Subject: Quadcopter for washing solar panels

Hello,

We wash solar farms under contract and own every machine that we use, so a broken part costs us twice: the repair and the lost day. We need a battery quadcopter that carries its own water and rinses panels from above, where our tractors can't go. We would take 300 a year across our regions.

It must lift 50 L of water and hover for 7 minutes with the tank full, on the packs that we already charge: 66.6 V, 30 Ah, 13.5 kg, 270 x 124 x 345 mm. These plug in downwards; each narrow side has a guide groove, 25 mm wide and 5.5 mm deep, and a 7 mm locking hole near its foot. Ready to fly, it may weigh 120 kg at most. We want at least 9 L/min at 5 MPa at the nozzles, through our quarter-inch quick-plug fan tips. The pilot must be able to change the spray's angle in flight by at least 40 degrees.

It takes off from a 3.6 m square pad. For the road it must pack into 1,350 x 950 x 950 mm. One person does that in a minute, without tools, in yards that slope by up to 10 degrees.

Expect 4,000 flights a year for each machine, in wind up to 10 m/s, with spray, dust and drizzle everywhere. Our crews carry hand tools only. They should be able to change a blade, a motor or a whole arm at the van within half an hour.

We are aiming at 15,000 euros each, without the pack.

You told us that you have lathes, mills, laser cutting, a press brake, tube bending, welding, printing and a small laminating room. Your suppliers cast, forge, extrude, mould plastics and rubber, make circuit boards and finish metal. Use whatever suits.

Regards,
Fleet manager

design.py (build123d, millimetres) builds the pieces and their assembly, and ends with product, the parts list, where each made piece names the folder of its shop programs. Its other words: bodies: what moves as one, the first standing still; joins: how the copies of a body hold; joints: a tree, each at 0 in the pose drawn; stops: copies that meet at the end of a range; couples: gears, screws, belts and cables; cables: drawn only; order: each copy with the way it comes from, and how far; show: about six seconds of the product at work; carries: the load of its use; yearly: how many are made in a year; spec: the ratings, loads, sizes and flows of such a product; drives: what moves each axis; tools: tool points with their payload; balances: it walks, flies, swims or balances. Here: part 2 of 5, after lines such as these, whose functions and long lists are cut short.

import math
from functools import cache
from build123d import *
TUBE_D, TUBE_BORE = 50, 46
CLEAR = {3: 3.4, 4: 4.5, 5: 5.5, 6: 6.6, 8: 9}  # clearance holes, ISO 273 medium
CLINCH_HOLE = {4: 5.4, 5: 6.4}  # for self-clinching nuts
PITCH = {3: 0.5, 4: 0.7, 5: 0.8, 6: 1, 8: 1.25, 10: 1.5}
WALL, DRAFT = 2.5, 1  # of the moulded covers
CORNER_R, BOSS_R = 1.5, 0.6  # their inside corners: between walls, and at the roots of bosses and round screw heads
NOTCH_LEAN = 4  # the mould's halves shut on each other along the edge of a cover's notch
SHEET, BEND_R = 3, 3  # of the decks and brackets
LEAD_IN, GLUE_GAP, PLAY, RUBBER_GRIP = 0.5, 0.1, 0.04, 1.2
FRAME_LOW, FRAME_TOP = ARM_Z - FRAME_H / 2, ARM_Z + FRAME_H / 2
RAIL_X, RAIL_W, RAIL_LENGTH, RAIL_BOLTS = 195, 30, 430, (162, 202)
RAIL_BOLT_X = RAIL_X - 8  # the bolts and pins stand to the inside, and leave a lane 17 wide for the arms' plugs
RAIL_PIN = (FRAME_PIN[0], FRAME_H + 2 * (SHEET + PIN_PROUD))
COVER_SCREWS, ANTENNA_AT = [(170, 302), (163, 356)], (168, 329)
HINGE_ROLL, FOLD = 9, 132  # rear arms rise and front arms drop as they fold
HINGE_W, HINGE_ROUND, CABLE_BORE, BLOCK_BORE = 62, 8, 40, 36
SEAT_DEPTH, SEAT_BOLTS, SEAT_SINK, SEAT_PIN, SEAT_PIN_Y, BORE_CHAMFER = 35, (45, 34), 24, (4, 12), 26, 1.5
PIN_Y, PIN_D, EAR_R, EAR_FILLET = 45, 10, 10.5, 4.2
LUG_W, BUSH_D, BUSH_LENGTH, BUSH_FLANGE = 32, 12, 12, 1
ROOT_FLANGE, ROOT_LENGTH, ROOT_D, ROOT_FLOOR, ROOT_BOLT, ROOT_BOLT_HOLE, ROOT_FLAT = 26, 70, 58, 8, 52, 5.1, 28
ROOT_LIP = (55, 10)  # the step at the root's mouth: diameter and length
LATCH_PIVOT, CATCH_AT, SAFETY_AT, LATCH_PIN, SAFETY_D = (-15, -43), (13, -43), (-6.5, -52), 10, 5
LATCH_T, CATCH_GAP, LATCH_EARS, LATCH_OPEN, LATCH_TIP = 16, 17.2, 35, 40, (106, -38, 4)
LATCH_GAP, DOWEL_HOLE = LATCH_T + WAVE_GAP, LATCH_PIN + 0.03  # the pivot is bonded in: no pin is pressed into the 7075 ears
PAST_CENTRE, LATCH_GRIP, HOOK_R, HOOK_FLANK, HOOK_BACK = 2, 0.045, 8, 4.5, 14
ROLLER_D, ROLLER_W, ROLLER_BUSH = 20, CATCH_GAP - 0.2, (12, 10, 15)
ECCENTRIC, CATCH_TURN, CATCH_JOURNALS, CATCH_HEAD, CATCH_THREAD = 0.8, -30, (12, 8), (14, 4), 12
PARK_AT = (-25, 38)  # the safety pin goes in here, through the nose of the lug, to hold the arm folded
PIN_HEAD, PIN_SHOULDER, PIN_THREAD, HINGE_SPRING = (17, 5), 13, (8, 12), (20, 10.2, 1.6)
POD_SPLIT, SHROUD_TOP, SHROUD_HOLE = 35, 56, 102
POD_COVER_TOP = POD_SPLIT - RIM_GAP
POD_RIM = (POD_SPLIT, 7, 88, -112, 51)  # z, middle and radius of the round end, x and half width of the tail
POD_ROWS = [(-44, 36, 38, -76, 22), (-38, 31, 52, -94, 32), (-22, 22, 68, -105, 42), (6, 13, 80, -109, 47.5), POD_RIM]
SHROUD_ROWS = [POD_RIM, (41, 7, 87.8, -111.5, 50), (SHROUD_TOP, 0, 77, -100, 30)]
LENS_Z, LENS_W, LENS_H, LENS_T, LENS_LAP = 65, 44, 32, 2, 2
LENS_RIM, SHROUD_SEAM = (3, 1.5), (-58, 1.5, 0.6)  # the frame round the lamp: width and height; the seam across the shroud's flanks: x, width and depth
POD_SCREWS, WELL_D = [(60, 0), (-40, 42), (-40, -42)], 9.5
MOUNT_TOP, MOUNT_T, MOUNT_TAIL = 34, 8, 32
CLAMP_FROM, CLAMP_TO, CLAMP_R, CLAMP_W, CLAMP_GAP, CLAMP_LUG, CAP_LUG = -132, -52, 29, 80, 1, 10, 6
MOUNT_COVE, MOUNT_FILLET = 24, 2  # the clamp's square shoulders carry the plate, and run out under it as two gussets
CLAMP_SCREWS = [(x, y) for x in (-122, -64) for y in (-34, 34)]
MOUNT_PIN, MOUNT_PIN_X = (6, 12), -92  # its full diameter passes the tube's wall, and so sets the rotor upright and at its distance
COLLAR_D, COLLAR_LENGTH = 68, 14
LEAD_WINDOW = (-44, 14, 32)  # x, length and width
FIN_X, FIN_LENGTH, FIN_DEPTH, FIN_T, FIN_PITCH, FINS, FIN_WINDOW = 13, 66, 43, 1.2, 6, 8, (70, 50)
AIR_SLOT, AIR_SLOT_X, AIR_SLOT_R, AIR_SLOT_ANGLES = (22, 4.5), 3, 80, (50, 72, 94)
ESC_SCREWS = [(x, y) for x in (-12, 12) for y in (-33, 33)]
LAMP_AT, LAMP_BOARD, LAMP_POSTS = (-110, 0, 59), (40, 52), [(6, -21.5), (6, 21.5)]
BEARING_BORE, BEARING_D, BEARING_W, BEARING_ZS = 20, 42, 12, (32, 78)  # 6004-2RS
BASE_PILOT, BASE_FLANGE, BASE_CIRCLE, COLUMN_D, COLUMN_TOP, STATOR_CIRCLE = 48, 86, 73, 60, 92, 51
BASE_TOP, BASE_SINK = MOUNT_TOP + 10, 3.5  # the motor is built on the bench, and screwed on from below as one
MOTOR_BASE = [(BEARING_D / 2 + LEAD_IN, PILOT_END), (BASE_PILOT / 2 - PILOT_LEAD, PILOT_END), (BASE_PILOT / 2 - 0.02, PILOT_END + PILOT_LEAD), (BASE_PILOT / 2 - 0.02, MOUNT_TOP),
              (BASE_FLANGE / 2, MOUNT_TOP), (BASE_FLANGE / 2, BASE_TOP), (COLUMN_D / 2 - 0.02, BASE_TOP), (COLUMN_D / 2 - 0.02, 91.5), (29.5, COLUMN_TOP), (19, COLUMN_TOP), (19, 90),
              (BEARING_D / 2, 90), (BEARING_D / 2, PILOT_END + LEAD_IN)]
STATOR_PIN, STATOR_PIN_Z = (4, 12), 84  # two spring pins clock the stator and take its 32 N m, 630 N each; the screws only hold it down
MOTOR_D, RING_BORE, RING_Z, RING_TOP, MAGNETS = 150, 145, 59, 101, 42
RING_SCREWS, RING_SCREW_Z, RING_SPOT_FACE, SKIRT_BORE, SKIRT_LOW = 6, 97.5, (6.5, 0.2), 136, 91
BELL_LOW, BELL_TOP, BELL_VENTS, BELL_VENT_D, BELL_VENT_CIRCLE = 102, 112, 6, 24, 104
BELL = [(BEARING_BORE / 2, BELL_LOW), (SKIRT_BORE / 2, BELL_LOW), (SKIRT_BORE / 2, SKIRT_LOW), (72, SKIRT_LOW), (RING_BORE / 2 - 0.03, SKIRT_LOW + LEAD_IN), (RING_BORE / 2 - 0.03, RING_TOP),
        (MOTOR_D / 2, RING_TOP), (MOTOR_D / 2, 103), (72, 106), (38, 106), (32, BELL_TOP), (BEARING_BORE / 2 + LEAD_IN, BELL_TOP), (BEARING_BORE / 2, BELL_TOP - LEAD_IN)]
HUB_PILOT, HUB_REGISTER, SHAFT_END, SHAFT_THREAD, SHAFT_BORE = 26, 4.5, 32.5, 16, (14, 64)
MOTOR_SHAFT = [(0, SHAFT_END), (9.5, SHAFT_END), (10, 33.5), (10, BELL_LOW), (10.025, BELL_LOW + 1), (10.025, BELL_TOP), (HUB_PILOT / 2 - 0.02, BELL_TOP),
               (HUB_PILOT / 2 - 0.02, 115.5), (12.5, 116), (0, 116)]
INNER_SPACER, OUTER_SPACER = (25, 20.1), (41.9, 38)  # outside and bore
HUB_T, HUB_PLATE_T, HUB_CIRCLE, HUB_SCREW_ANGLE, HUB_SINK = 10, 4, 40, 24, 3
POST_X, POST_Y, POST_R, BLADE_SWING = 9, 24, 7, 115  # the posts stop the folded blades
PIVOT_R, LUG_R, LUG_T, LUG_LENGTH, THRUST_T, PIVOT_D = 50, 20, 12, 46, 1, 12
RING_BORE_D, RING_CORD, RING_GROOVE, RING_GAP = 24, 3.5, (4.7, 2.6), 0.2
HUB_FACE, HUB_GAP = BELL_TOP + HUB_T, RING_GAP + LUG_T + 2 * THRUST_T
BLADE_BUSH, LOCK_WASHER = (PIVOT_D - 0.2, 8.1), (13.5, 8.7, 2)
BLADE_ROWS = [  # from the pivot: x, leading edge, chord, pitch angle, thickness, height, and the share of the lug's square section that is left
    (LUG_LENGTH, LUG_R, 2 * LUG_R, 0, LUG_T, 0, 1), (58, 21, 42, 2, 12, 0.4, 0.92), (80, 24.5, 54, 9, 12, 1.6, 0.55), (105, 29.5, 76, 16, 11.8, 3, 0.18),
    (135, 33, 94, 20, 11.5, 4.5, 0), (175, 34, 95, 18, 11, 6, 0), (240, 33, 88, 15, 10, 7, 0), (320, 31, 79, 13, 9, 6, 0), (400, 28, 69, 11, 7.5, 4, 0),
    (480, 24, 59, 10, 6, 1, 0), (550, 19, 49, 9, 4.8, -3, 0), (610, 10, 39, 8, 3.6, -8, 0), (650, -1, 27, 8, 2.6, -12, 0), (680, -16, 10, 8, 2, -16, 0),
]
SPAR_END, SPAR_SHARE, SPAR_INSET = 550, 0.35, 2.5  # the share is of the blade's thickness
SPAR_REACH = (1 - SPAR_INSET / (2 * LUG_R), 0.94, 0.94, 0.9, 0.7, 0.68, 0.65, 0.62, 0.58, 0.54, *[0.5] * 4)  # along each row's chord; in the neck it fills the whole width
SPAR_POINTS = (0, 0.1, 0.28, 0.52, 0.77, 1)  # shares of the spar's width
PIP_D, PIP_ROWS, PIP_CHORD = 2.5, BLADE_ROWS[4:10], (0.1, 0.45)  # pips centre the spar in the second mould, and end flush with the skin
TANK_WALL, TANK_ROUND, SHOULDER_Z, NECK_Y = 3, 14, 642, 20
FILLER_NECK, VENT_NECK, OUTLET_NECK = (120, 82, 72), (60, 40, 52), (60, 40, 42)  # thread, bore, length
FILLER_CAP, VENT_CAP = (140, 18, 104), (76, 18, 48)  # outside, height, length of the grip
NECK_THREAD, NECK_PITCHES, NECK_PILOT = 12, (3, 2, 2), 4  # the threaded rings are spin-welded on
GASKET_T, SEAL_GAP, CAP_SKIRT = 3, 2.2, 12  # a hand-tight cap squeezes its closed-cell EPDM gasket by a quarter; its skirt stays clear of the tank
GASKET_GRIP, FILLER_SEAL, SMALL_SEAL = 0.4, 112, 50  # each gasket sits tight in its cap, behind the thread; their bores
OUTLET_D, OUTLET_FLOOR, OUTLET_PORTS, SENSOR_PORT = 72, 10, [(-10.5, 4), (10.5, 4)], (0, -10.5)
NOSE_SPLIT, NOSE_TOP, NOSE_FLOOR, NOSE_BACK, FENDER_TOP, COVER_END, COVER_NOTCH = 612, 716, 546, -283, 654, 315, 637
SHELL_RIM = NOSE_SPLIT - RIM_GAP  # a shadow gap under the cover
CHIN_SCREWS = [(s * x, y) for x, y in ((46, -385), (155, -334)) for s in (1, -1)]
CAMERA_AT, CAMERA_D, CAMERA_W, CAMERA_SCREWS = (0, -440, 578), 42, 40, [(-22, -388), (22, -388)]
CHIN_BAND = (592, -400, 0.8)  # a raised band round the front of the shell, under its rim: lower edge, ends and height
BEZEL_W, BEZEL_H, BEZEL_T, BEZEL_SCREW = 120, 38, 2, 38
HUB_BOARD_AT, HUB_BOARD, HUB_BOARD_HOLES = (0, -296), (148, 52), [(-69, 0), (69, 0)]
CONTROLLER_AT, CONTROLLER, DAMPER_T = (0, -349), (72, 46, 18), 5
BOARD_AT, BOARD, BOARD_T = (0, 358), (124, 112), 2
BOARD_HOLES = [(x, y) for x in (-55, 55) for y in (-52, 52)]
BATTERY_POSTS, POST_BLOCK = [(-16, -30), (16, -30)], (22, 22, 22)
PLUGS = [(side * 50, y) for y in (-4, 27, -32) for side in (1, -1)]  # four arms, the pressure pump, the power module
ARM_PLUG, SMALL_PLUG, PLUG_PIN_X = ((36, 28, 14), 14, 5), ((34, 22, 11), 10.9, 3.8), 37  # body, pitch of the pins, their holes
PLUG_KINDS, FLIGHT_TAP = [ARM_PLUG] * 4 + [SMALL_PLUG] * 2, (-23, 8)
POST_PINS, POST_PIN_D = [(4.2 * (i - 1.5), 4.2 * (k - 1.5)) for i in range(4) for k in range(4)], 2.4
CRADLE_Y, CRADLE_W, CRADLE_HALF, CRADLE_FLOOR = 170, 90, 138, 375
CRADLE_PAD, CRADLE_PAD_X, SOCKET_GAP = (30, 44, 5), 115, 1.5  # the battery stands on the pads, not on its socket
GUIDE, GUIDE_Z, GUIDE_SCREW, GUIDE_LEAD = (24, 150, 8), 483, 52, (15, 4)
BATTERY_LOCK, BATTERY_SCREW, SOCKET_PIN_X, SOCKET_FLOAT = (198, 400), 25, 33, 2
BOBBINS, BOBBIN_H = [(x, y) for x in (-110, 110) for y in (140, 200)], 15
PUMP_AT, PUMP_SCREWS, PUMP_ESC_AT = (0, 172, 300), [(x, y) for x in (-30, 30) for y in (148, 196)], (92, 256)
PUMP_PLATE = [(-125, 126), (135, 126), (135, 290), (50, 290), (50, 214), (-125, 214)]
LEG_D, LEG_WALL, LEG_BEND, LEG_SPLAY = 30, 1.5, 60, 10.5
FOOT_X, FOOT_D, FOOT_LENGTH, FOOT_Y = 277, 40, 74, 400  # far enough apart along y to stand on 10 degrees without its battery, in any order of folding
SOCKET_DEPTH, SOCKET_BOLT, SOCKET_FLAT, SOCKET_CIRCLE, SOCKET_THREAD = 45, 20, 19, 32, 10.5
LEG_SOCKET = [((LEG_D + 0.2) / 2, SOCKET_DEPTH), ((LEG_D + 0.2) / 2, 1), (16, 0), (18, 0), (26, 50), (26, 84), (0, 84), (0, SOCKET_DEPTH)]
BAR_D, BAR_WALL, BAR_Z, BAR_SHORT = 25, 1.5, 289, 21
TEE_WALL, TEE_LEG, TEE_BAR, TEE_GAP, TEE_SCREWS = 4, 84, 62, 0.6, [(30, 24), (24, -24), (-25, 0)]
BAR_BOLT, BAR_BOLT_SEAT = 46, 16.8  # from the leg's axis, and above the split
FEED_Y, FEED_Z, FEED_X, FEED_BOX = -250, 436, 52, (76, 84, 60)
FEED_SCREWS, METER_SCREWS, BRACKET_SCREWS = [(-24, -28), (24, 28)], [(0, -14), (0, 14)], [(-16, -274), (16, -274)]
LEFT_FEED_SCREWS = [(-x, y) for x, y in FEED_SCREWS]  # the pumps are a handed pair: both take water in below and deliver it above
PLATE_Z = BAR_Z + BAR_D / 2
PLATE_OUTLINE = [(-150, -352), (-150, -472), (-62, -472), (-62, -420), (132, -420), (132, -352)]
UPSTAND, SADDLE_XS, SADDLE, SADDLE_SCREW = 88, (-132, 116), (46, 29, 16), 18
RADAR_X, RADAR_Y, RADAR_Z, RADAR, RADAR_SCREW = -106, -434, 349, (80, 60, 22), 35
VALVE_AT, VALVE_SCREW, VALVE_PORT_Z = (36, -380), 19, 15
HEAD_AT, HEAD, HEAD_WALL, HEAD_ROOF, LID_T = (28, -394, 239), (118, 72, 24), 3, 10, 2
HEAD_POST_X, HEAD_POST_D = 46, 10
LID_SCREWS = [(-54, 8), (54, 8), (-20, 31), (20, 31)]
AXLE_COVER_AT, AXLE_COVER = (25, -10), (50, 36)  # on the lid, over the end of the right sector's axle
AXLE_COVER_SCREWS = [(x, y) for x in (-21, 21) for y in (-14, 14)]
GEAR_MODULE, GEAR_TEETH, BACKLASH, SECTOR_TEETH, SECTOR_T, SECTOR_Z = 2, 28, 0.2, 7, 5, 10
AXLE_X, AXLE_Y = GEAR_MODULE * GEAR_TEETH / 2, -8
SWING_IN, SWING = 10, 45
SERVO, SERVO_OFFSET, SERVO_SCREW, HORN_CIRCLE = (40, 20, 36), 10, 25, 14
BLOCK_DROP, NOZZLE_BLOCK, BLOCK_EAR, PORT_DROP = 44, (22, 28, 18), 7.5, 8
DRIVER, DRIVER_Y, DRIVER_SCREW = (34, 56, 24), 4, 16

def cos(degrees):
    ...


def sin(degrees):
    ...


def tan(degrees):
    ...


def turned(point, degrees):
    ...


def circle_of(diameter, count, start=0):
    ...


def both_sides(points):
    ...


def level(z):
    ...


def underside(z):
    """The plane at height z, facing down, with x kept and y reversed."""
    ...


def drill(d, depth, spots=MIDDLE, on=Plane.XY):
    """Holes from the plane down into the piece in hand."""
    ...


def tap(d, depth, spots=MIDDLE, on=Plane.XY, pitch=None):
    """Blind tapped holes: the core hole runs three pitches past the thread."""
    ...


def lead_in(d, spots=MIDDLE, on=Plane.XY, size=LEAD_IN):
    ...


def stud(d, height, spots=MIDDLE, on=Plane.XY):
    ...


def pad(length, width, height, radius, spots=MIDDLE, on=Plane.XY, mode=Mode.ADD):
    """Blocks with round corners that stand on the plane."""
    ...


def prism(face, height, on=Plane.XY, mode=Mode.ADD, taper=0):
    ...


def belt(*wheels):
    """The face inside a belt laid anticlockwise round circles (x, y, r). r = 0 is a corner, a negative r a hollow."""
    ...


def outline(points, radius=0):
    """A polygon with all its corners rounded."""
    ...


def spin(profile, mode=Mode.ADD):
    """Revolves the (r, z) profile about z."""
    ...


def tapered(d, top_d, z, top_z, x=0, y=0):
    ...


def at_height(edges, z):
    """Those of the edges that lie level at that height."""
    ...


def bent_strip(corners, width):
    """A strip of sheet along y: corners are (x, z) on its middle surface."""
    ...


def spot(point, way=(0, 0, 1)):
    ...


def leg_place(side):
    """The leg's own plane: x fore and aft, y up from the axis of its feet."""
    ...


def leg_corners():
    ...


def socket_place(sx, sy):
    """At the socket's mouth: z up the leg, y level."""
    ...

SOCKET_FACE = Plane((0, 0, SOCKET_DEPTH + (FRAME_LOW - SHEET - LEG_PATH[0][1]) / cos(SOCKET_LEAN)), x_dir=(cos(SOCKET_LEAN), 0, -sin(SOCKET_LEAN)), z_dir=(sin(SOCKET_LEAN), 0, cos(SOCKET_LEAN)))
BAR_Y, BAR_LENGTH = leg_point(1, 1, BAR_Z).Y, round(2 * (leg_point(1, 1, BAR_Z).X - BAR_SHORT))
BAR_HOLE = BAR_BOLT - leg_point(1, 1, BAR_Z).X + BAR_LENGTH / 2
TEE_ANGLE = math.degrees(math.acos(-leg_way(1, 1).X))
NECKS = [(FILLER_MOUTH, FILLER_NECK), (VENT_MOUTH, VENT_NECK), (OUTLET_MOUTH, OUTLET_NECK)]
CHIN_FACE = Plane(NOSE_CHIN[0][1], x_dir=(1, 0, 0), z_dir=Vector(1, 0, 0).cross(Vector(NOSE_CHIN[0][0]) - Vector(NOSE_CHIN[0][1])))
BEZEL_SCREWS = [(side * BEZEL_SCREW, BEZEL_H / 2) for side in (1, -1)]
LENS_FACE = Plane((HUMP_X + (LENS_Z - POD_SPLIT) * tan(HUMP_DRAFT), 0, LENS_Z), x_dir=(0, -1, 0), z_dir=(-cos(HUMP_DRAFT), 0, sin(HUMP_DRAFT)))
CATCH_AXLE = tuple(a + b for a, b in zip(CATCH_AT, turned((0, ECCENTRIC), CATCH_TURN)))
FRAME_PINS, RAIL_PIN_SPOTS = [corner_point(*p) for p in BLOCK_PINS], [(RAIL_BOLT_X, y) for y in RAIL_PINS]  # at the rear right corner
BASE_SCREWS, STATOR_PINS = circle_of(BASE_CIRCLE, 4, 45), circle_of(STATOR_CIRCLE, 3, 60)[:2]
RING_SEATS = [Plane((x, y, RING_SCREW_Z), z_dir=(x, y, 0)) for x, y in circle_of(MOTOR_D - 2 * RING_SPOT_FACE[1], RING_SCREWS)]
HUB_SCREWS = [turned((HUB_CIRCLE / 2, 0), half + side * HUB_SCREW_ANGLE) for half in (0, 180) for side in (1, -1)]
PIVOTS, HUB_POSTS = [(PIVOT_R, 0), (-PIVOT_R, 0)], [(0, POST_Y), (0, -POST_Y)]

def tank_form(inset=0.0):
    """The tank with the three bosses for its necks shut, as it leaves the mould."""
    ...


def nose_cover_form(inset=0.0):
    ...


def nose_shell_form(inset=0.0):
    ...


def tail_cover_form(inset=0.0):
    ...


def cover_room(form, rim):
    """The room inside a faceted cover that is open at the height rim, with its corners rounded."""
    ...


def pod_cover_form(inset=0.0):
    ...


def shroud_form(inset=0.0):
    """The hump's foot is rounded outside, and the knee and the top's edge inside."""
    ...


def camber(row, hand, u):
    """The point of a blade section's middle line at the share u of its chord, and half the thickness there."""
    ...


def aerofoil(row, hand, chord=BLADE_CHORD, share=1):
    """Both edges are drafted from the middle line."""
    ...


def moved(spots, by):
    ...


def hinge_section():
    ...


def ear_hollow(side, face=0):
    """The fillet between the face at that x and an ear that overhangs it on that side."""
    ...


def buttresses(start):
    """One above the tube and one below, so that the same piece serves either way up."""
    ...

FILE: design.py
def make_arm_root():
    half, mouth = HINGE_W / 2, Plane.YZ.offset(ROOT_LENGTH)
    park_x, park_y = turned((PARK_AT[0], PARK_AT[1] - PIN_Y), -FOLD)
    lug = belt((0, 0, 0), (ROOT_FLANGE, 0, 0), (ROOT_FLANGE, half, 0), (park_x, PIN_Y + park_y, PARK_AT[1] - half), (0, PIN_Y, EAR_R), ear_hollow(-1))
    fork = belt((0, -half, 0), (*CATCH_AXLE, 11.5), (ROOT_FLANGE, -half, 0))
    with BuildPart() as root:
        prism(hinge_section(), ROOT_FLANGE, Plane.YZ)
        buttresses(0)
        stud(ROOT_D, ROOT_LENGTH - ROOT_LIP[1], on=Plane.YZ)
        stud(ROOT_LIP[0], ROOT_LENGTH, on=Plane.YZ)
        prism(lug, LUG_W, level(-LUG_W / 2))
        for z in (-LATCH_EARS / 2, CATCH_GAP / 2):
            prism(fork, (LATCH_EARS - CATCH_GAP) / 2, level(z))
        drill(TUBE_D + GLUE_GAP, ROOT_LENGTH - ROOT_FLOOR, on=mouth)
        lead_in(TUBE_D + GLUE_GAP, on=mouth)
        drill(CABLE_BORE, ROOT_LENGTH, on=mouth)
        lead_in(CABLE_BORE, on=Plane((0, 0, 0), z_dir=(-1, 0, 0)), size=BORE_CHAMFER)
        for d, centre in ((BUSH_D, (0, PIN_Y)), (CATCH_JOURNALS[1], CATCH_AXLE), (ROOT_BOLT_HOLE, (ROOT_BOLT, 0)), (SAFETY_D + 0.2, (park_x, PIN_Y + park_y))):
            drill(d, HINGE_W, [centre], level(half))
        drill(CATCH_JOURNALS[0], half, [CATCH_AXLE], level(half))
        lead_in(CATCH_JOURNALS[0], [CATCH_AXLE], level(LATCH_EARS / 2))
        drill(7, LUG_W / 2 + half + 1 - LATCH_EARS, on=Plane((park_x, PIN_Y + park_y, -LUG_W / 2), z_dir=(0, 0, -1)))  # the parked pin's balls lock in here
        for side in (1, -1):
            drill(12, half - ROOT_FLAT, on=Plane((ROOT_BOLT, 0, side * half), z_dir=(0, 0, side)))
            lead_in(BUSH_D, on=Plane((0, PIN_Y, side * LUG_W / 2), z_dir=(0, 0, side)))
    return root.part


def threaded_end(d, length, z):
    """The (r, z) profile of a thread that hangs from the shoulder at z, with its relief."""
    relief, tip = d / 2 - 0.8 * PITCH[d], z - length
    return [(relief, z), (relief, z - 2), (d / 2, z - 2), (d / 2, tip + 0.8), (d / 2 - 0.8, tip), (0, tip)]


PIN_TOP, PIN_NECK, PIN_END = HINGE_W / 2 + 0.5, LUG_W / 2 + BUSH_FLANGE, -HINGE_W / 2 - 0.6
HINGE_PIN = [(0, PIN_TOP), ((PIN_SHOULDER - PLAY) / 2, PIN_TOP), ((PIN_SHOULDER - PLAY) / 2, PIN_NECK), ((PIN_D - PLAY) / 2, PIN_NECK),
             ((PIN_D - PLAY) / 2, PIN_END + LEAD_IN), (PIN_D / 2 - LEAD_IN, PIN_END), *threaded_end(*PIN_THREAD, PIN_END)]
CATCH_TOP, CATCH_CAM, CAM_D = LATCH_EARS / 2 + 0.2, (CATCH_GAP / 2, -CATCH_GAP / 2), ROLLER_BUSH[1] - PLAY


def make_hinge_pin():
    with BuildPart() as pin:
        spin(HINGE_PIN)
        hexagon(*PIN_HEAD, level(PIN_TOP))
    return pin.part


def catch_profile(cam_r):
    large, small = ((d - PLAY) / 2 for d in CATCH_JOURNALS)
    (upper, lower), end = CATCH_CAM, 2 - LATCH_EARS / 2
    return [(0, CATCH_TOP), (large, CATCH_TOP), (large, upper), (cam_r, upper), (cam_r, lower), (small, lower), (small, end), *threaded_end(CATCH_JOURNALS[1], CATCH_THREAD + 2, end)]


def make_catch_pin():
    """Turned by its head to set the latch. Its nut then clamps one cheek of the fork against the eccentric's shoulder."""
    with BuildPart() as pin:
        spin(catch_profile(CAM_D / 2 - 1.5 * ECCENTRIC))
        stud(CAM_D, CATCH_CAM[0] - CATCH_CAM[1], [(0, -ECCENTRIC)], level(CATCH_CAM[1]))
        hexagon(*CATCH_HEAD, level(CATCH_TOP))
    return pin.part


def make_catch_roller():
    with BuildPart() as roller:
        add(sleeve(ROLLER_D, ROLLER_BUSH[0], ROLLER_W))
        lead_in(ROLLER_BUSH[0], on=level(ROLLER_W))
    return roller.part


def make_latch_lever():
    """Shut, it lies past dead centre, so the arm's pull holds it against the slot's end; the tail stops it when open."""
    (x, y), r = LATCH_PIVOT, ROLLER_D / 2
    reach = CATCH_AT[0] - x
    tail_x, tail_y = turned((-12, -HINGE_W / 2 - 3 - y), LATCH_OPEN)
    flank, near, end = reach * cos(PAST_CENTRE) + r - LATCH_GRIP, reach - r - 1, HOOK_R - reach * sin(PAST_CENTRE) - r - PLAY / 2
    slot = belt((near + HOOK_R, end, HOOK_R), (flank - HOOK_R, end, HOOK_R), (flank + 8, HOOK_FLANK, -8), (flank + 6, 14, 0), (near - 3, 14, 0))
    back = [(x + 14, y - 9, 14), (x + reach + 5, y - 6, r + HOOK_BACK - 5), (59, -58, -15)]
    with BuildPart() as lever:
        prism(belt((x + tail_x, y + tail_y, 3), *back, LATCH_TIP, (x, y, LATCH_PIN + 0.5)), LATCH_T)
        prism(Pos(x, y) * Rot(0, 0, PAST_CENTRE) * slot, LATCH_T, mode=Mode.SUBTRACT)
        drill(DOWEL_HOLE, LATCH_T, [LATCH_PIVOT], level(LATCH_T))
        drill(SAFETY_D + 0.3, LATCH_T, [SAFETY_AT], level(LATCH_T))
    return lever.part


# ---------------------------------------------------------------- Pod
def clamp_section(lug):
    """Half a ring round the tube, with a lug on each side."""
    with BuildSketch() as section:
        Circle(CLAMP_R)
        Rectangle(CLAMP_W, CLAMP_GAP + 2 * lug)
        Circle(TUBE_D / 2, mode=Mode.SUBTRACT)
        split(bisect_by=Plane.XZ.offset(-CLAMP_GAP / 2), keep=Keep.BOTTOM)
    return section.sketch.face()


def mount_section():
    with BuildSketch() as section:
        add(clamp_section(CLAMP_LUG))
        with Locations((0, MOUNT_TOP)):
            Rectangle(2 * POD_SCREWS[1][1] + 18, MOUNT_T, align=(Align.CENTER, Align.MAX))
            Rectangle(2 * CLAMP_R, MOUNT_TOP - CLAMP_GAP / 2, align=(Align.CENTER, Align.MAX))
        Circle(TUBE_D / 2, mode=Mode.SUBTRACT)
        fillet([v for v in section.vertices() if abs(abs(v.X) - CLAMP_R) < 0.01], MOUNT_FILLET)
    return section.sketch.face()


def make_motor_mount():
    """Sawn from an extruded saddle; the ring is milled off under the motor, and ends in a cove."""
    (nose, _), left, right = POD_SCREWS
    low, top = MOUNT_TOP - MOUNT_T, level(MOUNT_TOP)
    plan = belt((nose, 0, 8), (0, 0, 46), (*left, 8), (-74, MOUNT_TAIL + 14, -14), (CLAMP_FROM, MOUNT_TAIL, 0), (CLAMP_FROM, -MOUNT_TAIL, 0), (-74, -MOUNT_TAIL - 14, -14), (*right, 8), (0, -0.01, 46))
    with BuildPart() as mount:
        prism(mount_section(), CLAMP_TO + MOUNT_COVE - CLAMP_FROM, Plane.YZ.offset(CLAMP_FROM))
        split(bisect_by=level(low), keep=Keep.BOTTOM)
        with BuildSketch(Plane.XZ), Locations((CLAMP_TO, low)):
            RectangleRounded(3 * MOUNT_COVE, 3 * MOUNT_COVE, MOUNT_COVE, align=(Align.MIN, Align.MAX))
        extrude(amount=CLAMP_W, both=True, mode=Mode.SUBTRACT)
        prism(plan, MOUNT_T, level(low))
        drill(BASE_PILOT, MOUNT_TOP - BEARING_ZS[0], on=top)
        lead_in(BASE_PILOT, on=top)
        drill(36, MOUNT_T, on=top)
        pad(*LEAD_WINDOW[1:], MOUNT_TOP, 5, [(LEAD_WINDOW[0], 0)], mode=Mode.SUBTRACT)
        drill(CLEAR[6], MOUNT_T, BASE_SCREWS, top)
        drill(11, low + BASE_SINK, BASE_SCREWS, underside(0))
        drill(MOUNT_PIN[0], MOUNT_TOP, [(MOUNT_PIN_X, 0)], top)
        drill(4, MOUNT_T, ESC_SCREWS, top)
        drill(CLEAR[4], MOUNT_T, POD_SCREWS, top)
        tap(3, MOUNT_T, moved(LAMP_POSTS, LAMP_AT), top)
        drill(5, CLAMP_LUG, CLAMP_SCREWS, level(CLAMP_GAP / 2 + CLAMP_LUG))
    return mount.part


def make_clamp_cap():
    with BuildPart() as cap:
        prism(clamp_section(CAP_LUG), CLAMP_TO - CLAMP_FROM, Plane.YZ.offset(CLAMP_FROM))
        drill(CLEAR[5], CAP_LUG, CLAMP_SCREWS, level(CLAMP_GAP / 2 + CAP_LUG))
    return cap.part


def sleeve(outside, bore, length):
    with BuildPart() as ring:
        stud(outside, length)
        drill(bore, length, on=level(length))
    return ring.part


def make_tube_collar():
    return sleeve(COLLAR_D, TUBE_D - RUBBER_GRIP, COLLAR_LENGTH)


def pod_notch():
    """The way of the clamp through the cover's tail."""
    half, lug, top = CLAMP_W / 2 + 0.5, -CLAMP_GAP / 2 - CAP_LUG - 0.5, POD_SPLIT + 1
    mouth = half + (top - lug) * tan(NOTCH_LEAN)
    with BuildPart() as notch:
        with BuildSketch(Plane.YZ.offset(CLAMP_FROM)):
            Circle(CLAMP_R + 0.6)
            Polygon((-half, lug), (half, lug), (mouth, top), (-mouth, top), align=None)
        extrude(amount=40)
    return notch.part


def pod_wells(grow):
    """Recesses for the cover's screws, which end a wall's thickness under the mount."""
    floor, bottom = MOUNT_TOP - MOUNT_T - WALL + grow, POD_ROWS[0][0] - 2
    return [tapered(WELL_D + 2 * grow + 2 * (floor - bottom) * tan(DRAFT), WELL_D + 2 * grow, bottom, floor, x, y) for x, y in POD_SCREWS]


def make_pod_cover():
    with BuildPart() as room:
        add(pod_cover_form(WALL))
        add(pod_wells(WALL), mode=Mode.SUBTRACT)
        fillet(room.edges(Select.NEW), BOSS_R)
    with BuildPart() as cover:
        add(pod_cover_form())
        add([room.part, pod_notch(), *pod_wells(0)], mode=Mode.SUBTRACT)
        split(bisect_by=level(POD_COVER_TOP), keep=Keep.BOTTOM)
        fillet(at_height(cover.edges(), MOUNT_TOP - MOUNT_T - WALL), BOSS_R)
        drill(CLEAR[4], WALL, POD_SCREWS, level(MOUNT_TOP - MOUNT_T))
        pad(*FIN_WINDOW, 8, 3, [(FIN_X, 0)], level(POD_ROWS[0][0] - 2), Mode.SUBTRACT)
    return cover.part


def lens_window(depth):
    """The lamp's window, from that depth in the hump's wall outward along the arm."""
    with BuildPart() as window:
        with BuildSketch(LENS_FACE.offset(-depth)):
            RectangleRounded(LENS_W, LENS_H, 7)
        extrude(amount=40, dir=(-1, 0, 0))
    return window.part


def air_slots():
    with BuildPart() as slots:
        with BuildSketch(level(SHROUD_ROWS[1][0])), Locations((AIR_SLOT_X, 0)):
            for angle in [side * angle for angle in AIR_SLOT_ANGLES for side in (1, -1)]:
                with Locations(turned((AIR_SLOT_R, 0), angle)):
                    SlotOverall(*AIR_SLOT, rotation=angle + 90)
        extrude(amount=SHROUD_TOP - SHROUD_ROWS[1][0] + 1, taper=-DRAFT)
    return slots.part


def shroud_seam():
    x, width, depth = SHROUD_SEAM
    with BuildPart() as seam:
        pad(width, 2 * POD_RIM[2], SHROUD_TOP - SHROUD_ROWS[1][0], 0, [(x, 0)], level(SHROUD_ROWS[1][0] + 1))
        add(shroud_form(depth), mode=Mode.SUBTRACT)
    return seam.part


def make_pod_shroud():
    rim, high = LENS_RIM
    with BuildPart() as shroud:
        add(shroud_form())
        pad(LENS_W + 2 * rim, LENS_H + 2 * rim, high + 1, 7 + rim, on=LENS_FACE.offset(-1))
        add([shroud_form(WALL), lens_window(WALL + 1), air_slots(), shroud_seam()], mode=Mode.SUBTRACT)
        drill(SHROUD_HOLE, 2 * WALL, on=level(SHROUD_TOP + 1))
        add([tapered(8, 8.6, MOUNT_TOP, SHROUD_TOP - 1, x, y) for x, y in POD_SCREWS])
        fillet(shroud.edges(Select.NEW), BOSS_R)
        add([tapered(3.6, 3.3, MOUNT_TOP, SHROUD_TOP - WALL, x, y) for x, y in POD_SCREWS], mode=Mode.SUBTRACT)
    return shroud.part


def make_lamp_lens():
    with BuildPart() as lens:
        pad(LENS_W + 2 * LENS_LAP, LENS_H + 2 * LENS_LAP, LENS_T, 7 + LENS_LAP)
    return lens.part


def board(size, holes, thickness=1.6):
    with BuildPart() as laminate:
        pad(*size, thickness, 3)
        drill(3.2, thickness, holes, level(thickness))
    return laminate.part


def make_lamp_board():
    return board(LAMP_BOARD, LAMP_POSTS)


def make_hub_board():
    return board(HUB_BOARD, HUB_BOARD_HOLES)


def make_distribution_board():
    with BuildPart() as laminate:
        add(board(BOARD, BOARD_HOLES, BOARD_T))
        for (x, y), (_, pitch, hole) in zip(PLUGS, PLUG_KINDS):
            drill(hole, BOARD_T, [(math.copysign(PLUG_PIN_X, x), y + side * pitch / 2) for side in (1, -1)], level(BOARD_T))
        for post in BATTERY_POSTS:
            drill(POST_PIN_D, BOARD_T, moved(POST_PINS, post), level(BOARD_T))
    return laminate.part


# ---------------------------------------------------------------- Motor and propeller
def make_motor_base():
    with BuildPart() as base:
        spin(MOTOR_BASE)
        drill(6, BASE_TOP - MOUNT_TOP, BASE_SCREWS, level(BASE_TOP))
        tap(4, 9, circle_of(STATOR_CIRCLE, 3), level(COLUMN_TOP))
        drill(STATOR_PIN[0], COLUMN_TOP - STATOR_PIN_Z, STATOR_PINS, level(COLUMN_TOP))
    return base.part


def make_motor_shaft():
    with BuildPart() as shaft:
        spin(MOTOR_SHAFT)
        tap(8, SHAFT_THREAD, on=underside(SHAFT_END))
        drill(*SHAFT_BORE, on=level(MOTOR_SHAFT[-1][1]))  # saves weight; the hub covers it
    return shaft.part


def make_bell():
    with BuildPart() as bell:
        spin(BELL)
        drill(5, BELL_TOP - BELL_LOW, HUB_SCREWS, level(BELL_TOP))
        drill(BELL_VENT_D, BELL_TOP - BELL_LOW, circle_of(BELL_VENT_CIRCLE, BELL_VENTS, 30), level(BELL_TOP))
        for seat in RING_SEATS:
            drill(3, (MOTOR_D - SKIRT_BORE) / 2, on=seat)
    return bell.part


SPACER_LENGTH = BEARING_ZS[1] - BEARING_ZS[0] - BEARING_W
COLLAR_Z = BEARING_ZS[1] + BEARING_W


def make_inner_spacer():
    return sleeve(*INNER_SPACER, SPACER_LENGTH)


def make_outer_spacer():
    return sleeve(*OUTER_SPACER, SPACER_LENGTH)


def make_shaft_collar():
    return sleeve(*INNER_SPACER, BELL_LOW - COLLAR_Z)


def make_shaft_washer():
    return sleeve(INNER_SPACER[0], CLEAR[8], SHEET)


def hub_plan():
    return belt((PIVOT_R, 0, LUG_R), (POST_X, POST_Y, POST_R), (-POST_X, POST_Y, POST_R), (-PIVOT_R, 0, LUG_R), (-POST_X, -POST_Y, POST_R), (POST_X, -POST_Y, POST_R))


def make_hub():
    top = level(HUB_T)
    with BuildPart() as hub:
        prism(hub_plan(), HUB_T)
        with BuildSketch(top), Locations(*HUB_POSTS):
            SlotCenterToCenter(2 * POST_X, 2 * POST_R)
        extrude(amount=HUB_GAP)
        drill(HUB_PILOT, HUB_REGISTER, on=underside(0))
        lead_in(HUB_PILOT, on=underside(0))
        drill(CLEAR[5], HUB_T, HUB_SCREWS, top)
        drill(9.5, HUB_SINK, HUB_SCREWS, top)
        drill(8, HUB_T, PIVOTS, top)
        with BuildSketch(top), Locations(*PIVOTS):
            Circle(RING_BORE_D / 2 + RING_GROOVE[0])
            Circle(RING_BORE_D / 2, mode=Mode.SUBTRACT)
        extrude(amount=-RING_GROOVE[1], mode=Mode.SUBTRACT)
        tap(5, 10, HUB_POSTS, level(HUB_T + HUB_GAP))
    return hub.part


def make_hub_plate():
    top = level(HUB_PLATE_T)
    with BuildPart() as plate:
        prism(hub_plan(), HUB_PLATE_T)
        drill(8.2, HUB_PLATE_T, PIVOTS, top)
        drill(CLEAR[5], HUB_PLATE_T, HUB_POSTS, top)
        with BuildSketch():
            SlotOverall(56, 24)
        extrude(amount=HUB_PLATE_T, mode=Mode.SUBTRACT)
    return plate.part


def make_blade_bush():
    """The pivot screw clamps it solid between hub and plate, and the blade turns on it."""
    return sleeve(*BLADE_BUSH, HUB_GAP)


def make_thrust_washer():
    return sleeve(2 * LUG_R - 2, PIVOT_D, THRUST_T)


def blade_lug(thickness, inset=0):
    """With a flat at its end for the gate. It is cut off square where the neck begins."""
    r, end = LUG_R - inset, LUG_LENGTH + 1
    plan = belt((-5, 5, r - 5), (-5, -5, r - 5), (end, -r, 0), (end, r, 0))
    with BuildPart() as lug:
        for side in (Plane.XY, underside(0)):
            prism(plan, thickness / 2, side, taper=DRAFT)
        split(bisect_by=Plane.YZ.offset(LUG_LENGTH), keep=Keep.BOTTOM)
    return lug.part


def blade_form(hand):
    """Spar and skin as one: solid, with its thickness far forward, so that the section's mass centre lies at 36 % of the chord."""
    with BuildPart() as form:
        add([blade_lug(LUG_T), Solid.make_loft([aerofoil(row, hand) for row in BLADE_ROWS])])
        drill(PIVOT_D, LUG_T, on=level(LUG_T / 2))
    return form.part

def spar_form(hand):
    """With its pips overlong."""
    spans = [(SPAR_INSET / row[2], reach) for row, reach in zip(BLADE_ROWS, SPAR_REACH)]
    sections = [aerofoil(row, hand, [front + u * (back - front) for u in SPAR_POINTS], SPAR_SHARE) for row, (front, back) in zip(BLADE_ROWS, spans)]
    with BuildPart() as form:
        add([blade_lug(SPAR_SHARE * LUG_T, SPAR_INSET), Solid.make_loft(sections)])
        split(bisect_by=Plane.YZ.offset(SPAR_END), keep=Keep.BOTTOM)
        with Locations(*(camber(row, hand, u)[0] for row in PIP_ROWS for u in PIP_CHORD)):
            Cylinder(PIP_D / 2, 2 * LUG_T)
    return form.part


def spar(hand):
    with BuildPart() as piece:
        add(spar_form(hand))
        add(blade_form(hand), mode=Mode.INTERSECT)
    return piece.part


def blade(hand):
    """The skin, fused over the spar. The pivot's bore runs through both."""
    with BuildPart() as piece:
        add(blade_form(hand))
        add(spar_form(hand), mode=Mode.SUBTRACT)
    return piece.part


def make_anticlockwise_spar():
    return spar(1)


def make_clockwise_spar():
    return spar(-1)


def make_anticlockwise_blade():
    return blade(1)


def make_clockwise_blade():
    return blade(-1)


# ---------------------------------------------------------------- Nose and tail
def cover_wells(sy, grow):
    floor = FRAME_TOP + SHEET + WALL - grow
    return [tapered(WELL_D + 2 * grow, WELL_D + 2 * grow + 80 * tan(DRAFT), floor, floor + 40, x, sy * y) for x, y in both_sides(COVER_SCREWS)]


def frame_notch(sy):
    """What the frame takes out of a cover's end."""
    with BuildPart() as notch:
        low = FRAME_LOW - 1
        side = [(sy * 270, low), (sy * (COVER_END + (COVER_NOTCH - low) * tan(NOTCH_LEAN)), low), (sy * COVER_END, COVER_NOTCH), (sy * 270, COVER_NOTCH)]
        prism(outline(side), 420, Plane.YZ.offset(-210))
    return notch.part


def frame_cover(form, sy, rim):
    with BuildPart() as room:
        add(form(WALL))
        add(cover_wells(sy, WALL), mode=Mode.SUBTRACT)
        fillet(room.edges(Select.NEW), CORNER_R)
        add(cover_room(form, rim), mode=Mode.INTERSECT)
    with BuildPart() as skirt:
        add(frame_notch(sy))
        add(cover_wells(sy, WALL), mode=Mode.SUBTRACT)
    with BuildPart() as cover:
        add(form())
        if creases := [edge for edge in cover.edges() if edge.is_interior]:
            fillet(creases, CORNER_R)
        add([room.part, skirt.part, *cover_wells(sy, 0)], mode=Mode.SUBTRACT)
        fillet(at_height(cover.edges(), FRAME_TOP + SHEET + WALL), BOSS_R)
        drill(CLEAR[4], WALL, [(x, sy * y) for x, y in both_sides(COVER_SCREWS)], level(FRAME_TOP + SHEET + WALL))
    return cover.part


def make_nose_cover():
    with BuildPart() as cover:
        add(frame_cover(nose_cover_form, -1, NOSE_SPLIT))
        drill(8.4, WALL, [(x, -y) for x, y in both_sides([ANTENNA_AT])], level(FENDER_TOP))
    return cover.part


def make_tail_cover():
    return frame_cover(tail_cover_form, 1, FRAME_LOW)


def deck_notch():
    """Where the deck enters the back of the nose shell."""
    low = FRAME_LOW - SHEET - 0.5
    with BuildPart() as notch:
        prism(outline([(-187, low), (187, low), (194, NOSE_SPLIT + 1), (-194, NOSE_SPLIT + 1)]), 10, Plane.XZ.offset(COVER_END - 3))
    return notch.part


def camera_slot():
    half, top = CAMERA_W / 2 + 1, CAMERA_AT[2] + 14
    with BuildPart() as slot:
        prism(outline([(-half - 1, NOSE_FLOOR - 1), (half + 1, NOSE_FLOOR - 1), (half, top), (-half, top)]), 46, Plane.XZ.offset(-CAMERA_AT[1] - 16))
    return slot.part


def chin_band():
    low, end, high = CHIN_BAND
    with BuildPart() as band:
        add(nose_shell_form(-high))
        split(bisect_by=level(low), keep=Keep.TOP)
        split(bisect_by=Plane.XZ.offset(-end), keep=Keep.TOP)
        prism(outline([(-BEZEL_W / 2 - 1, 0), (BEZEL_W / 2 + 1, 0), (BEZEL_W / 2 - 5, BEZEL_H + 1), (5 - BEZEL_W / 2, BEZEL_H + 1)], 3), 2 * WALL, CHIN_FACE.offset(-WALL), Mode.SUBTRACT)
    return band.part


def nose_shell_moulding():
    top = FRAME_LOW - SHEET
    with BuildPart() as shell:
        add([nose_shell_form(), chin_band()])
        add([cover_room(nose_shell_form, SHELL_RIM), deck_notch(), camera_slot()], mode=Mode.SUBTRACT)
        add([tapered(7.6, 7, NOSE_FLOOR + 1, top, x, y) for x, y in CHIN_SCREWS])
        fillet(shell.edges(Select.NEW), BOSS_R)
        add([tapered(2.6, 2.9, NOSE_FLOOR + WALL, top, x, y) for x, y in CHIN_SCREWS], mode=Mode.SUBTRACT)
    return shell.part


def make_nose_shell():
    with BuildPart() as shell:
        add(nose_shell_moulding())
        drill(CLEAR[3], WALL, BEZEL_SCREWS, CHIN_FACE)
    return shell.part


def make_camera_bezel():
    half = CAMERA_W / 2 + 2
    with BuildPart() as bezel:
        prism(outline([(-BEZEL_W / 2, 0), (-half, 0), (-half, 30), (half, 30), (half, 0), (BEZEL_W / 2, 0), (BEZEL_W / 2 - 6, BEZEL_H), (6 - BEZEL_W / 2, BEZEL_H)], 3), BEZEL_T)
        drill(CLEAR[3], BEZEL_T, BEZEL_SCREWS, level(BEZEL_T))
    return bezel.part


def make_damper_pad():
    with BuildPart() as foam:
        pad(CONTROLLER[0] - 6, CONTROLLER[1] - 6, DAMPER_T, 4)
    return foam.part


# ---------------------------------------------------------------- Tank
def make_tank():
    with BuildPart() as tank:
        add(tank_form())
        add(tank_form(TANK_WALL), mode=Mode.SUBTRACT)
        for mouth, (_, bore, _) in NECKS:
            drill(bore + NECK_PILOT, TANK_WALL, on=mouth.offset(-NECK_THREAD))
    return tank.part


def neck_profile(neck):
    """Origin in the mouth. A threaded ring, with a pilot for the tank's opening."""
    r, bore, pilot, low = neck[0] / 2, neck[1] / 2, (neck[1] + NECK_PILOT) / 2 - 0.2, -NECK_THREAD - TANK_WALL
    return [(bore, 0), (r - 1, 0), (r, -1), (r, -NECK_THREAD), (pilot, -NECK_THREAD), (pilot, low), (bore, low)]


def make_filler_neck():
    with BuildPart() as ring:
        spin(neck_profile(FILLER_NECK))
    return ring.part


def make_small_neck():
    with BuildPart() as ring:
        spin(neck_profile(VENT_NECK))
    return ring.part


def cap_grip(length, inset=0.0):
    with BuildPart() as grip:
        with BuildSketch():
            SlotOverall(length - 2 * inset, 14 - 2 * inset)
        extrude(amount=WALL + 5 - inset, taper=10)
    return grip.part


def screw_cap(size, neck):
    """Origin on its sealing face. A threaded inner skirt, and an outer one with grip ribs."""
    (d, height, grip), r = size, neck[0] / 2
    low, thread = WALL - height, -CAP_SKIRT
    with BuildPart() as cap:
        spin([(0, 0), (r, 0), (r, thread), (r + 2, thread), (r + WALL, 0), (d / 2 - WALL - 1, 0), (d / 2 - WALL, low), (d / 2, low), (d / 2 - 1, WALL - 1.5), (d / 2 - WALL, WALL), (0, WALL)])
        add(cap_grip(grip))
        add(cap_grip(grip, WALL), mode=Mode.SUBTRACT)
        add([tapered(3, 2, low, 0, x, y) for x, y in circle_of(d - 1, round(d / 12) * 2)])
    return cap.part


def make_filler_cap():
    return screw_cap(FILLER_CAP, FILLER_NECK)


def make_vent_cap():
    with BuildPart() as cap:
        add(screw_cap(VENT_CAP, VENT_NECK))
        drill(3, WALL, [(0, 14), (0, -14)], level(WALL))  # air enters here as the tank empties
    return cap.part


def make_filler_gasket():
    return sleeve(FILLER_NECK[0] + GASKET_GRIP, FILLER_SEAL, GASKET_T)


def make_small_gasket():
    return sleeve(VENT_NECK[0] + GASKET_GRIP, SMALL_SEAL, GASKET_T)


OUTLET_CAP = [(0, 0), (OUTLET_NECK[0] / 2, 0), (OUTLET_NECK[0] / 2, 1 - CAP_SKIRT), (OUTLET_NECK[0] / 2 + 1, -CAP_SKIRT), (OUTLET_D / 2, -CAP_SKIRT),
              (OUTLET_D / 2, OUTLET_FLOOR - 2), (OUTLET_D / 2 - 2, OUTLET_FLOOR), (0, OUTLET_FLOOR)]


def make_outlet_cap():
    with BuildPart() as cap:
        spin(OUTLET_CAP)
        drill(12, OUTLET_FLOOR, OUTLET_PORTS, level(OUTLET_FLOOR))
        drill(8, OUTLET_FLOOR, [SENSOR_PORT], level(OUTLET_FLOOR))
    return cap.part


# ---------------------------------------------------------------- Battery cradle and brackets
CRADLE_RISE = FRAME_LOW - SHEET - CRADLE_FLOOR
CRADLE_HALF_PATH = [(CRADLE_HALF + SHEET / 2, SHEET / 2), (CRADLE_HALF + SHEET / 2, CRADLE_RISE + SHEET / 2), (RAIL_X + RAIL_W / 2, CRADLE_RISE + SHEET / 2)]
CRADLE_PATH = [(-x, z) for x, z in CRADLE_HALF_PATH[::-1]] + CRADLE_HALF_PATH
CRADLE_AT = (0, CRADLE_Y, CRADLE_FLOOR - SHEET)


def make_battery_cradle():
    flank, span = Plane.YZ.offset(CRADLE_HALF + SHEET), 2 * (CRADLE_HALF + SHEET)
    with BuildPart() as cradle:
        add(bent_strip(CRADLE_PATH, CRADLE_W))
        drill(CLEAR[5], SHEET, both_sides([(RAIL_BOLT_X, y - CRADLE_Y) for y in RAIL_BOLTS]), level(CRADLE_RISE + SHEET))
        drill(RAIL_PIN[0] + 2, SHEET, moved(both_sides(RAIL_PIN_SPOTS), (0, -CRADLE_Y)), level(CRADLE_RISE + SHEET))  # room for the rail pins' ends
        drill(CLEAR[5], SHEET, moved(BOBBINS, (0, -CRADLE_Y)), level(SHEET))
        drill(40, SHEET, [(x, 0) for x in (-56, 0, 56)], level(SHEET))
        drill(CLEAR[3], span, [(0, GUIDE_Z + side * GUIDE_SCREW - CRADLE_AT[2]) for side in (1, -1)], flank)
        drill(9, span, [(BATTERY_LOCK[0] - CRADLE_Y, BATTERY_LOCK[1] - CRADLE_AT[2])], flank)  # M6 rivet nuts
        pad(18, 110, span, 8, [(side * 26, GUIDE_Z - CRADLE_AT[2]) for side in (1, -1)], flank.offset(-span), Mode.SUBTRACT)
    return cradle.part


def guide_plan():
    (width, length, _), (long, deep) = GUIDE, GUIDE_LEAD
    half = [(width / 2, -length / 2), (width / 2, length / 2 - long), (width / 2 - deep, length / 2)]
    return outline(half + [(-x, y) for x, y in half[::-1]], 2)


def make_battery_guide():
    """Its top tapers on both edges and on its face, so the battery finds it from 4 off."""
    (_, length, thickness), (long, deep) = GUIDE, GUIDE_LEAD
    with BuildPart() as guide:
        prism(guide_plan(), thickness)
        split(bisect_by=Plane((0, length / 2 - long, thickness), z_dir=(0, deep, long)), keep=Keep.BOTTOM)
        drill(3, thickness, [(0, GUIDE_SCREW), (0, -GUIDE_SCREW)], level(thickness))
    return guide.part


def make_battery_pad():
    with BuildPart() as rubber:
        pad(*CRADLE_PAD, 4)
    return rubber.part


PUMP_ESC_SCREWS = moved([turned(p, -90) for p in ESC_SCREWS], PUMP_ESC_AT)


def make_pump_plate():
    top = level(SHEET)
    with BuildPart() as plate:
        prism(outline(PUMP_PLATE, 8), SHEET)
        drill(CLEAR[5], SHEET, BOBBINS, top)
        drill(CLEAR[6], SHEET, PUMP_SCREWS, top)
        drill(CLINCH_HOLE[4], SHEET, PUMP_ESC_SCREWS, top)
        drill(52, SHEET, both_sides([(72, PUMP_AT[1])]), top)
    return plate.part


BRACKET_DROP = FRAME_LOW - SHEET - FEED_Z
BRACKET_PATH = [(-FEED_BOX[1] / 2, SHEET / 2), (BRACKET_DROP - SHEET / 2, SHEET / 2), (BRACKET_DROP - SHEET / 2, 40)]
BRACKET_PLANE = Plane((0, FEED_Y + SHEET, FEED_Z), x_dir=(0, 0, 1), z_dir=(0, -1, 0))  # x up, z forward
BRACKET_HOLES = [(z, -x) for x, z in moved(FEED_SCREWS, (FEED_X, 0)) + moved(LEFT_FEED_SCREWS, (-FEED_X, 0)) + METER_SCREWS]


def make_feed_bracket():
    with BuildPart() as bracket:
        add(bent_strip(BRACKET_PATH, 48))
        pad(FEED_BOX[1], 2 * FEED_X + FEED_BOX[0], SHEET, 6)
        drill(CLEAR[4], SHEET, BRACKET_HOLES, level(SHEET))
        drill(CLEAR[5], SHEET, [(-x, FEED_Y + SHEET - y) for x, y in BRACKET_SCREWS], Plane.YZ.offset(BRACKET_DROP))
    return bracket.part


PLATE_FRONT = PLATE_OUTLINE[1][1] - BEND_R - SHEET
PLATE_PLANE = Plane((RADAR_X, 0, PLATE_Z), x_dir=(0, -1, 0), z_dir=(0, 0, 1))  # x forward
PLATE_PATH = [(RADAR[1] / 2 - RADAR_Y, SHEET / 2), (-PLATE_FRONT - SHEET / 2, SHEET / 2), (-PLATE_FRONT - SHEET / 2, UPSTAND)]
SADDLE_SCREWS = [(x, side * SADDLE_SCREW - BAR_Y) for x in SADDLE_XS for side in (1, -1)]
HEAD_POSTS = [(HEAD_AT[0] + side * HEAD_POST_X, HEAD_AT[1] - HEAD[2] / 2) for side in (1, -1)]
VALVE_SCREWS = [(VALVE_AT[0], VALVE_AT[1] + side * VALVE_SCREW) for side in (1, -1)]


def make_equipment_plate():
    def plan(spots):
        return [(-y, x - RADAR_X) for x, y in spots]

    top, face = level(SHEET), outline(plan(PLATE_OUTLINE))
    with BuildPart() as plate:
        prism(face.fillet_2d(6, [v for v in face.vertices() if v.X < -PLATE_OUTLINE[1][1] - 1]), SHEET)
        add(bent_strip(PLATE_PATH, PLATE_OUTLINE[2][0] - PLATE_OUTLINE[1][0]))
        drill(CLEAR[4], SHEET, plan(SADDLE_SCREWS), top)
        drill(CLEAR[5], SHEET, plan(HEAD_POSTS), top)
        drill(3, SHEET, plan([(RADAR_X + side * RADAR_SCREW, RADAR_Y) for side in (1, -1)]), top)
        drill(CLINCH_HOLE[4], SHEET, plan(VALVE_SCREWS), top)
        drill(3, SHEET, [(0, RADAR_Z + side * RADAR_SCREW - PLATE_Z) for side in (1, -1)], Plane.YZ.offset(-PLATE_FRONT))
    return plate.part


def make_bar_saddle():
    """Origin on the crossbar's axis. It stops short of the plate, so that its screws clamp the bar."""
    width, height, thickness = SADDLE
    top = BAR_D / 2 - 0.2
    with BuildPart() as saddle:
        prism(belt((width / 2, top, 0), (-width / 2, top, 0), (8 - width / 2, top - height + 8, 8), (width / 2 - 8, top - height + 8, 8)), thickness)
        with BuildSketch(), Locations((0, BAR_D / 2)):
            SlotCenterToCenter(BAR_D, BAR_D, rotation=90)
        extrude(amount=thickness, mode=Mode.SUBTRACT)
        tap(4, 10, [(side * SADDLE_SCREW, -thickness / 2) for side in (1, -1)], Plane((0, top, 0), x_dir=(1, 0, 0), z_dir=(0, 1, 0)))
    return saddle.part


# ---------------------------------------------------------------- Landing gear
def leg_holes():
    """The bolt holes at both ends, as places in the leg's own frame."""
    return [leg_place(1).inverse() * socket_place(1, sy) * spot((0, 0, SOCKET_BOLT), (0, 1, 0)) for sy in (1, -1)]


def make_leg():
    with BuildPart() as leg:
        with BuildLine() as path:
            FilletPolyline(*leg_corners(), radius=LEG_BEND)
        start, knee = (Vector(p) for p in leg_corners()[:2])
        with BuildSketch(Plane(start, z_dir=knee - start)):
            Circle(LEG_D / 2)
            Circle(LEG_D / 2 - LEG_WALL, mode=Mode.SUBTRACT)
        sweep(path=path.line)
        with Locations(*leg_holes()):
            Cylinder(CLEAR[5] / 2, LEG_D + 2, mode=Mode.SUBTRACT)
    return leg.part


def make_foot():
    return sleeve(FOOT_D, LEG_D - RUBBER_GRIP, FOOT_LENGTH)


def make_leg_socket():
    with BuildPart() as socket:
        spin(LEG_SOCKET)
        split(bisect_by=SOCKET_FACE, keep=Keep.BOTTOM)
        tap(5, SOCKET_THREAD, circle_of(SOCKET_CIRCLE, 3), SOCKET_FACE)
        for side in (1, -1):
            flank = Plane((0, side * 26, SOCKET_BOLT), z_dir=(0, side, 0))
            drill(12, 26 - SOCKET_FLAT, on=flank)
            drill(CLEAR[5], 26, on=flank)
    return socket.part


def make_crossbar():
    with BuildPart() as bar:
        add(sleeve(BAR_D, BAR_D - 2 * BAR_WALL, BAR_LENGTH))
        drill(CLEAR[4], BAR_D + 2, [(0, BAR_HOLE), (0, BAR_LENGTH - BAR_HOLE)], Plane.YZ.offset(BAR_D / 2 + 1))
    return bar.part


def tee_barrels(hand, wall, over=0.0):
    """The barrels round leg and crossbar, with coned ends; with no wall, the tubes themselves."""
    barrels = []
    for d, start, end, angle in ((LEG_D, -TEE_LEG / 2 - over, TEE_LEG / 2 + over, hand * TEE_ANGLE), (BAR_D, 0, TEE_BAR + over, 0)):
        r, cone = d / 2 + wall, 0.5 * wall
        side = [(start, 0), (end, 0), (end, d / 2)] + [(end - cone, r), (start + cone, r)] * bool(wall) + [(start, d / 2)]
        barrels.append(Solid.revolve(outline(side), 360, Axis.X).rotate(Axis.Z, angle))
    return barrels


def tee_half(hand):
    (upper, lower, back) = screws = [(x, hand * y) for x, y in TEE_SCREWS]
    web = [(*lower, 7), (TEE_BAR - 14, 0, 9), (*upper, 7), (*turned((TEE_LEG / 2 - 14, 0), hand * TEE_ANGLE), 8), (*back, 7), (*turned((14 - TEE_LEG / 2, 0), hand * TEE_ANGLE), 8)]
    with BuildPart() as tee:
        add(tee_barrels(hand, TEE_WALL))
        prism(belt(*web[::hand]), TEE_WALL + TEE_GAP / 2, taper=3)
        add(tapered(10, 9, BAR_D / 2, BAR_BOLT_SEAT, BAR_BOLT))
        split(bisect_by=level(TEE_GAP / 2), keep=Keep.TOP)
        add(tee_barrels(hand, 0, 1), mode=Mode.SUBTRACT)
        drill(CLEAR[4], TEE_WALL, screws, level(TEE_WALL + TEE_GAP / 2))
        drill(CLEAR[4], BAR_BOLT_SEAT, [(BAR_BOLT, 0)], level(BAR_BOLT_SEAT))
    return tee.part


def make_tee_half():
    return tee_half(1)


def make_mirrored_tee_half():
    return tee_half(-1)


# ---------------------------------------------------------------- Swinging head
SERVO_SCREWS = [(SERVO_OFFSET - AXLE_X + side * SERVO_SCREW, AXLE_Y) for side in (1, -1)]
DRIVER_SCREWS = [(DRIVER_Y + side * DRIVER_SCREW, HEAD[2] / 2) for side in (1, -1)]
BLOCK_EARS = [(side * BLOCK_EAR, -BLOCK_DROP - 4) for side in (1, -1)]


def make_head_housing():
    width, height, depth = HEAD
    inner, roof, boss_y = width / 2 - HEAD_WALL, height / 2 - HEAD_ROOF, LID_SCREWS[0][1]
    half = [(inner, -height), (inner, boss_y - 12), (inner - 7, boss_y - 5), (inner - 7, roof)]
    with BuildPart() as housing:
        pad(width, height, depth, 3)
        prism(outline(half + [(-x, y) for x, y in half[::-1]], 4.5), depth, level(HEAD_WALL), Mode.SUBTRACT)
        drill(21, HEAD_WALL, [(-AXLE_X, AXLE_Y)], level(HEAD_WALL))
        drill(6, HEAD_WALL, [(AXLE_X, AXLE_Y)], level(HEAD_WALL))
        lead_in(6, [(AXLE_X, AXLE_Y)], level(HEAD_WALL))
        tap(3, 8, LID_SCREWS, level(depth))
        drill(3, HEAD_WALL, SERVO_SCREWS, level(HEAD_WALL))
        tap(5, 7, [(side * HEAD_POST_X, -depth / 2) for side in (1, -1)], Plane((0, height / 2, 0), x_dir=(1, 0, 0), z_dir=(0, 1, 0)))
        drill(3, HEAD_WALL + 7, DRIVER_SCREWS, Plane.YZ.offset(HEAD_WALL + 7 - width / 2))
    return housing.part


def make_head_lid():
    with BuildPart() as lid:
        pad(*HEAD[:2], LID_T, 3)
        drill(CLEAR[3], LID_T, LID_SCREWS, level(LID_T))
        drill(6, LID_T, [(AXLE_X, AXLE_Y)], level(LID_T))
        drill(3, LID_T, moved(AXLE_COVER_SCREWS, AXLE_COVER_AT), level(LID_T))
    return lid.part


def make_axle_cover():
    with BuildPart() as cover:
        pad(*AXLE_COVER, LID_T, 3)
        drill(CLEAR[3], LID_T, AXLE_COVER_SCREWS, level(LID_T))
    return cover.part


def make_head_post():
    return sleeve(HEAD_POST_D, CLEAR[5], PLATE_Z - HEAD_AT[2] - HEAD[1] / 2)


def tooth_flank():
    """Radius and half angle along one involute flank, from root to tip."""
    pitch_r = GEAR_MODULE * GEAR_TEETH / 2
    base_r = pitch_r * cos(20)

    def involute(r):
        angle = math.acos(base_r / max(r, base_r))
        return math.tan(angle) - angle

    half = (math.pi * GEAR_MODULE - BACKLASH) / 4 / pitch_r + involute(pitch_r)
    return [(r, math.degrees(half - involute(r))) for r in (pitch_r - 1.25 * GEAR_MODULE, pitch_r, pitch_r + GEAR_MODULE)]


def sector(side):
    """A toothed sector with its lever hanging along -y. side = -1 is the left one, whose teeth face +x."""
    step, flank = 360 / GEAR_TEETH, tooth_flank()
    middles = [(k - 1 + 0.5 * (side > 0)) * step - SWING_IN for k in range(SECTOR_TEETH - (side > 0))]
    with BuildSketch() as teeth:
        with BuildLine():
            last = Vector(0, 0)
            for middle in middles:
                rise, fall = ([Vector(turned((r, 0), middle + hand * angle)) for r, angle in flank[::-hand]] for hand in (-1, 1))
                Line(last, rise[0])
                ThreePointArc(*rise)
                Line(rise[-1], fall[0])
                ThreePointArc(*fall)
                last = fall[-1]
            Line(last, (0, 0))
        make_face()
    with BuildPart() as piece:
        with BuildSketch() as plan:
            add(mirror(teeth.sketch, Plane.YZ, mode=Mode.PRIVATE) if side > 0 else teeth.sketch)
            add(belt((0, 0, 12), (-14, -22, -8), (-14, -36, -8), (*BLOCK_EARS[1], 3.5), (*BLOCK_EARS[0], 3.5), (14, -36, -8), (14, -22, -8)))
        extrude(plan.sketch, amount=SECTOR_T)
        drill(CLEAR[3], SECTOR_T, BLOCK_EARS, level(SECTOR_T))
        drill(8, SECTOR_T, on=level(SECTOR_T))
        lead_in(8, on=underside(0))
        if side < 0:
            drill(CLEAR[3], SECTOR_T, circle_of(HORN_CIRCLE, 2, 90), level(SECTOR_T))
    return piece.part


def make_left_sector():
    return sector(-1)


def make_right_sector():
    return sector(1)
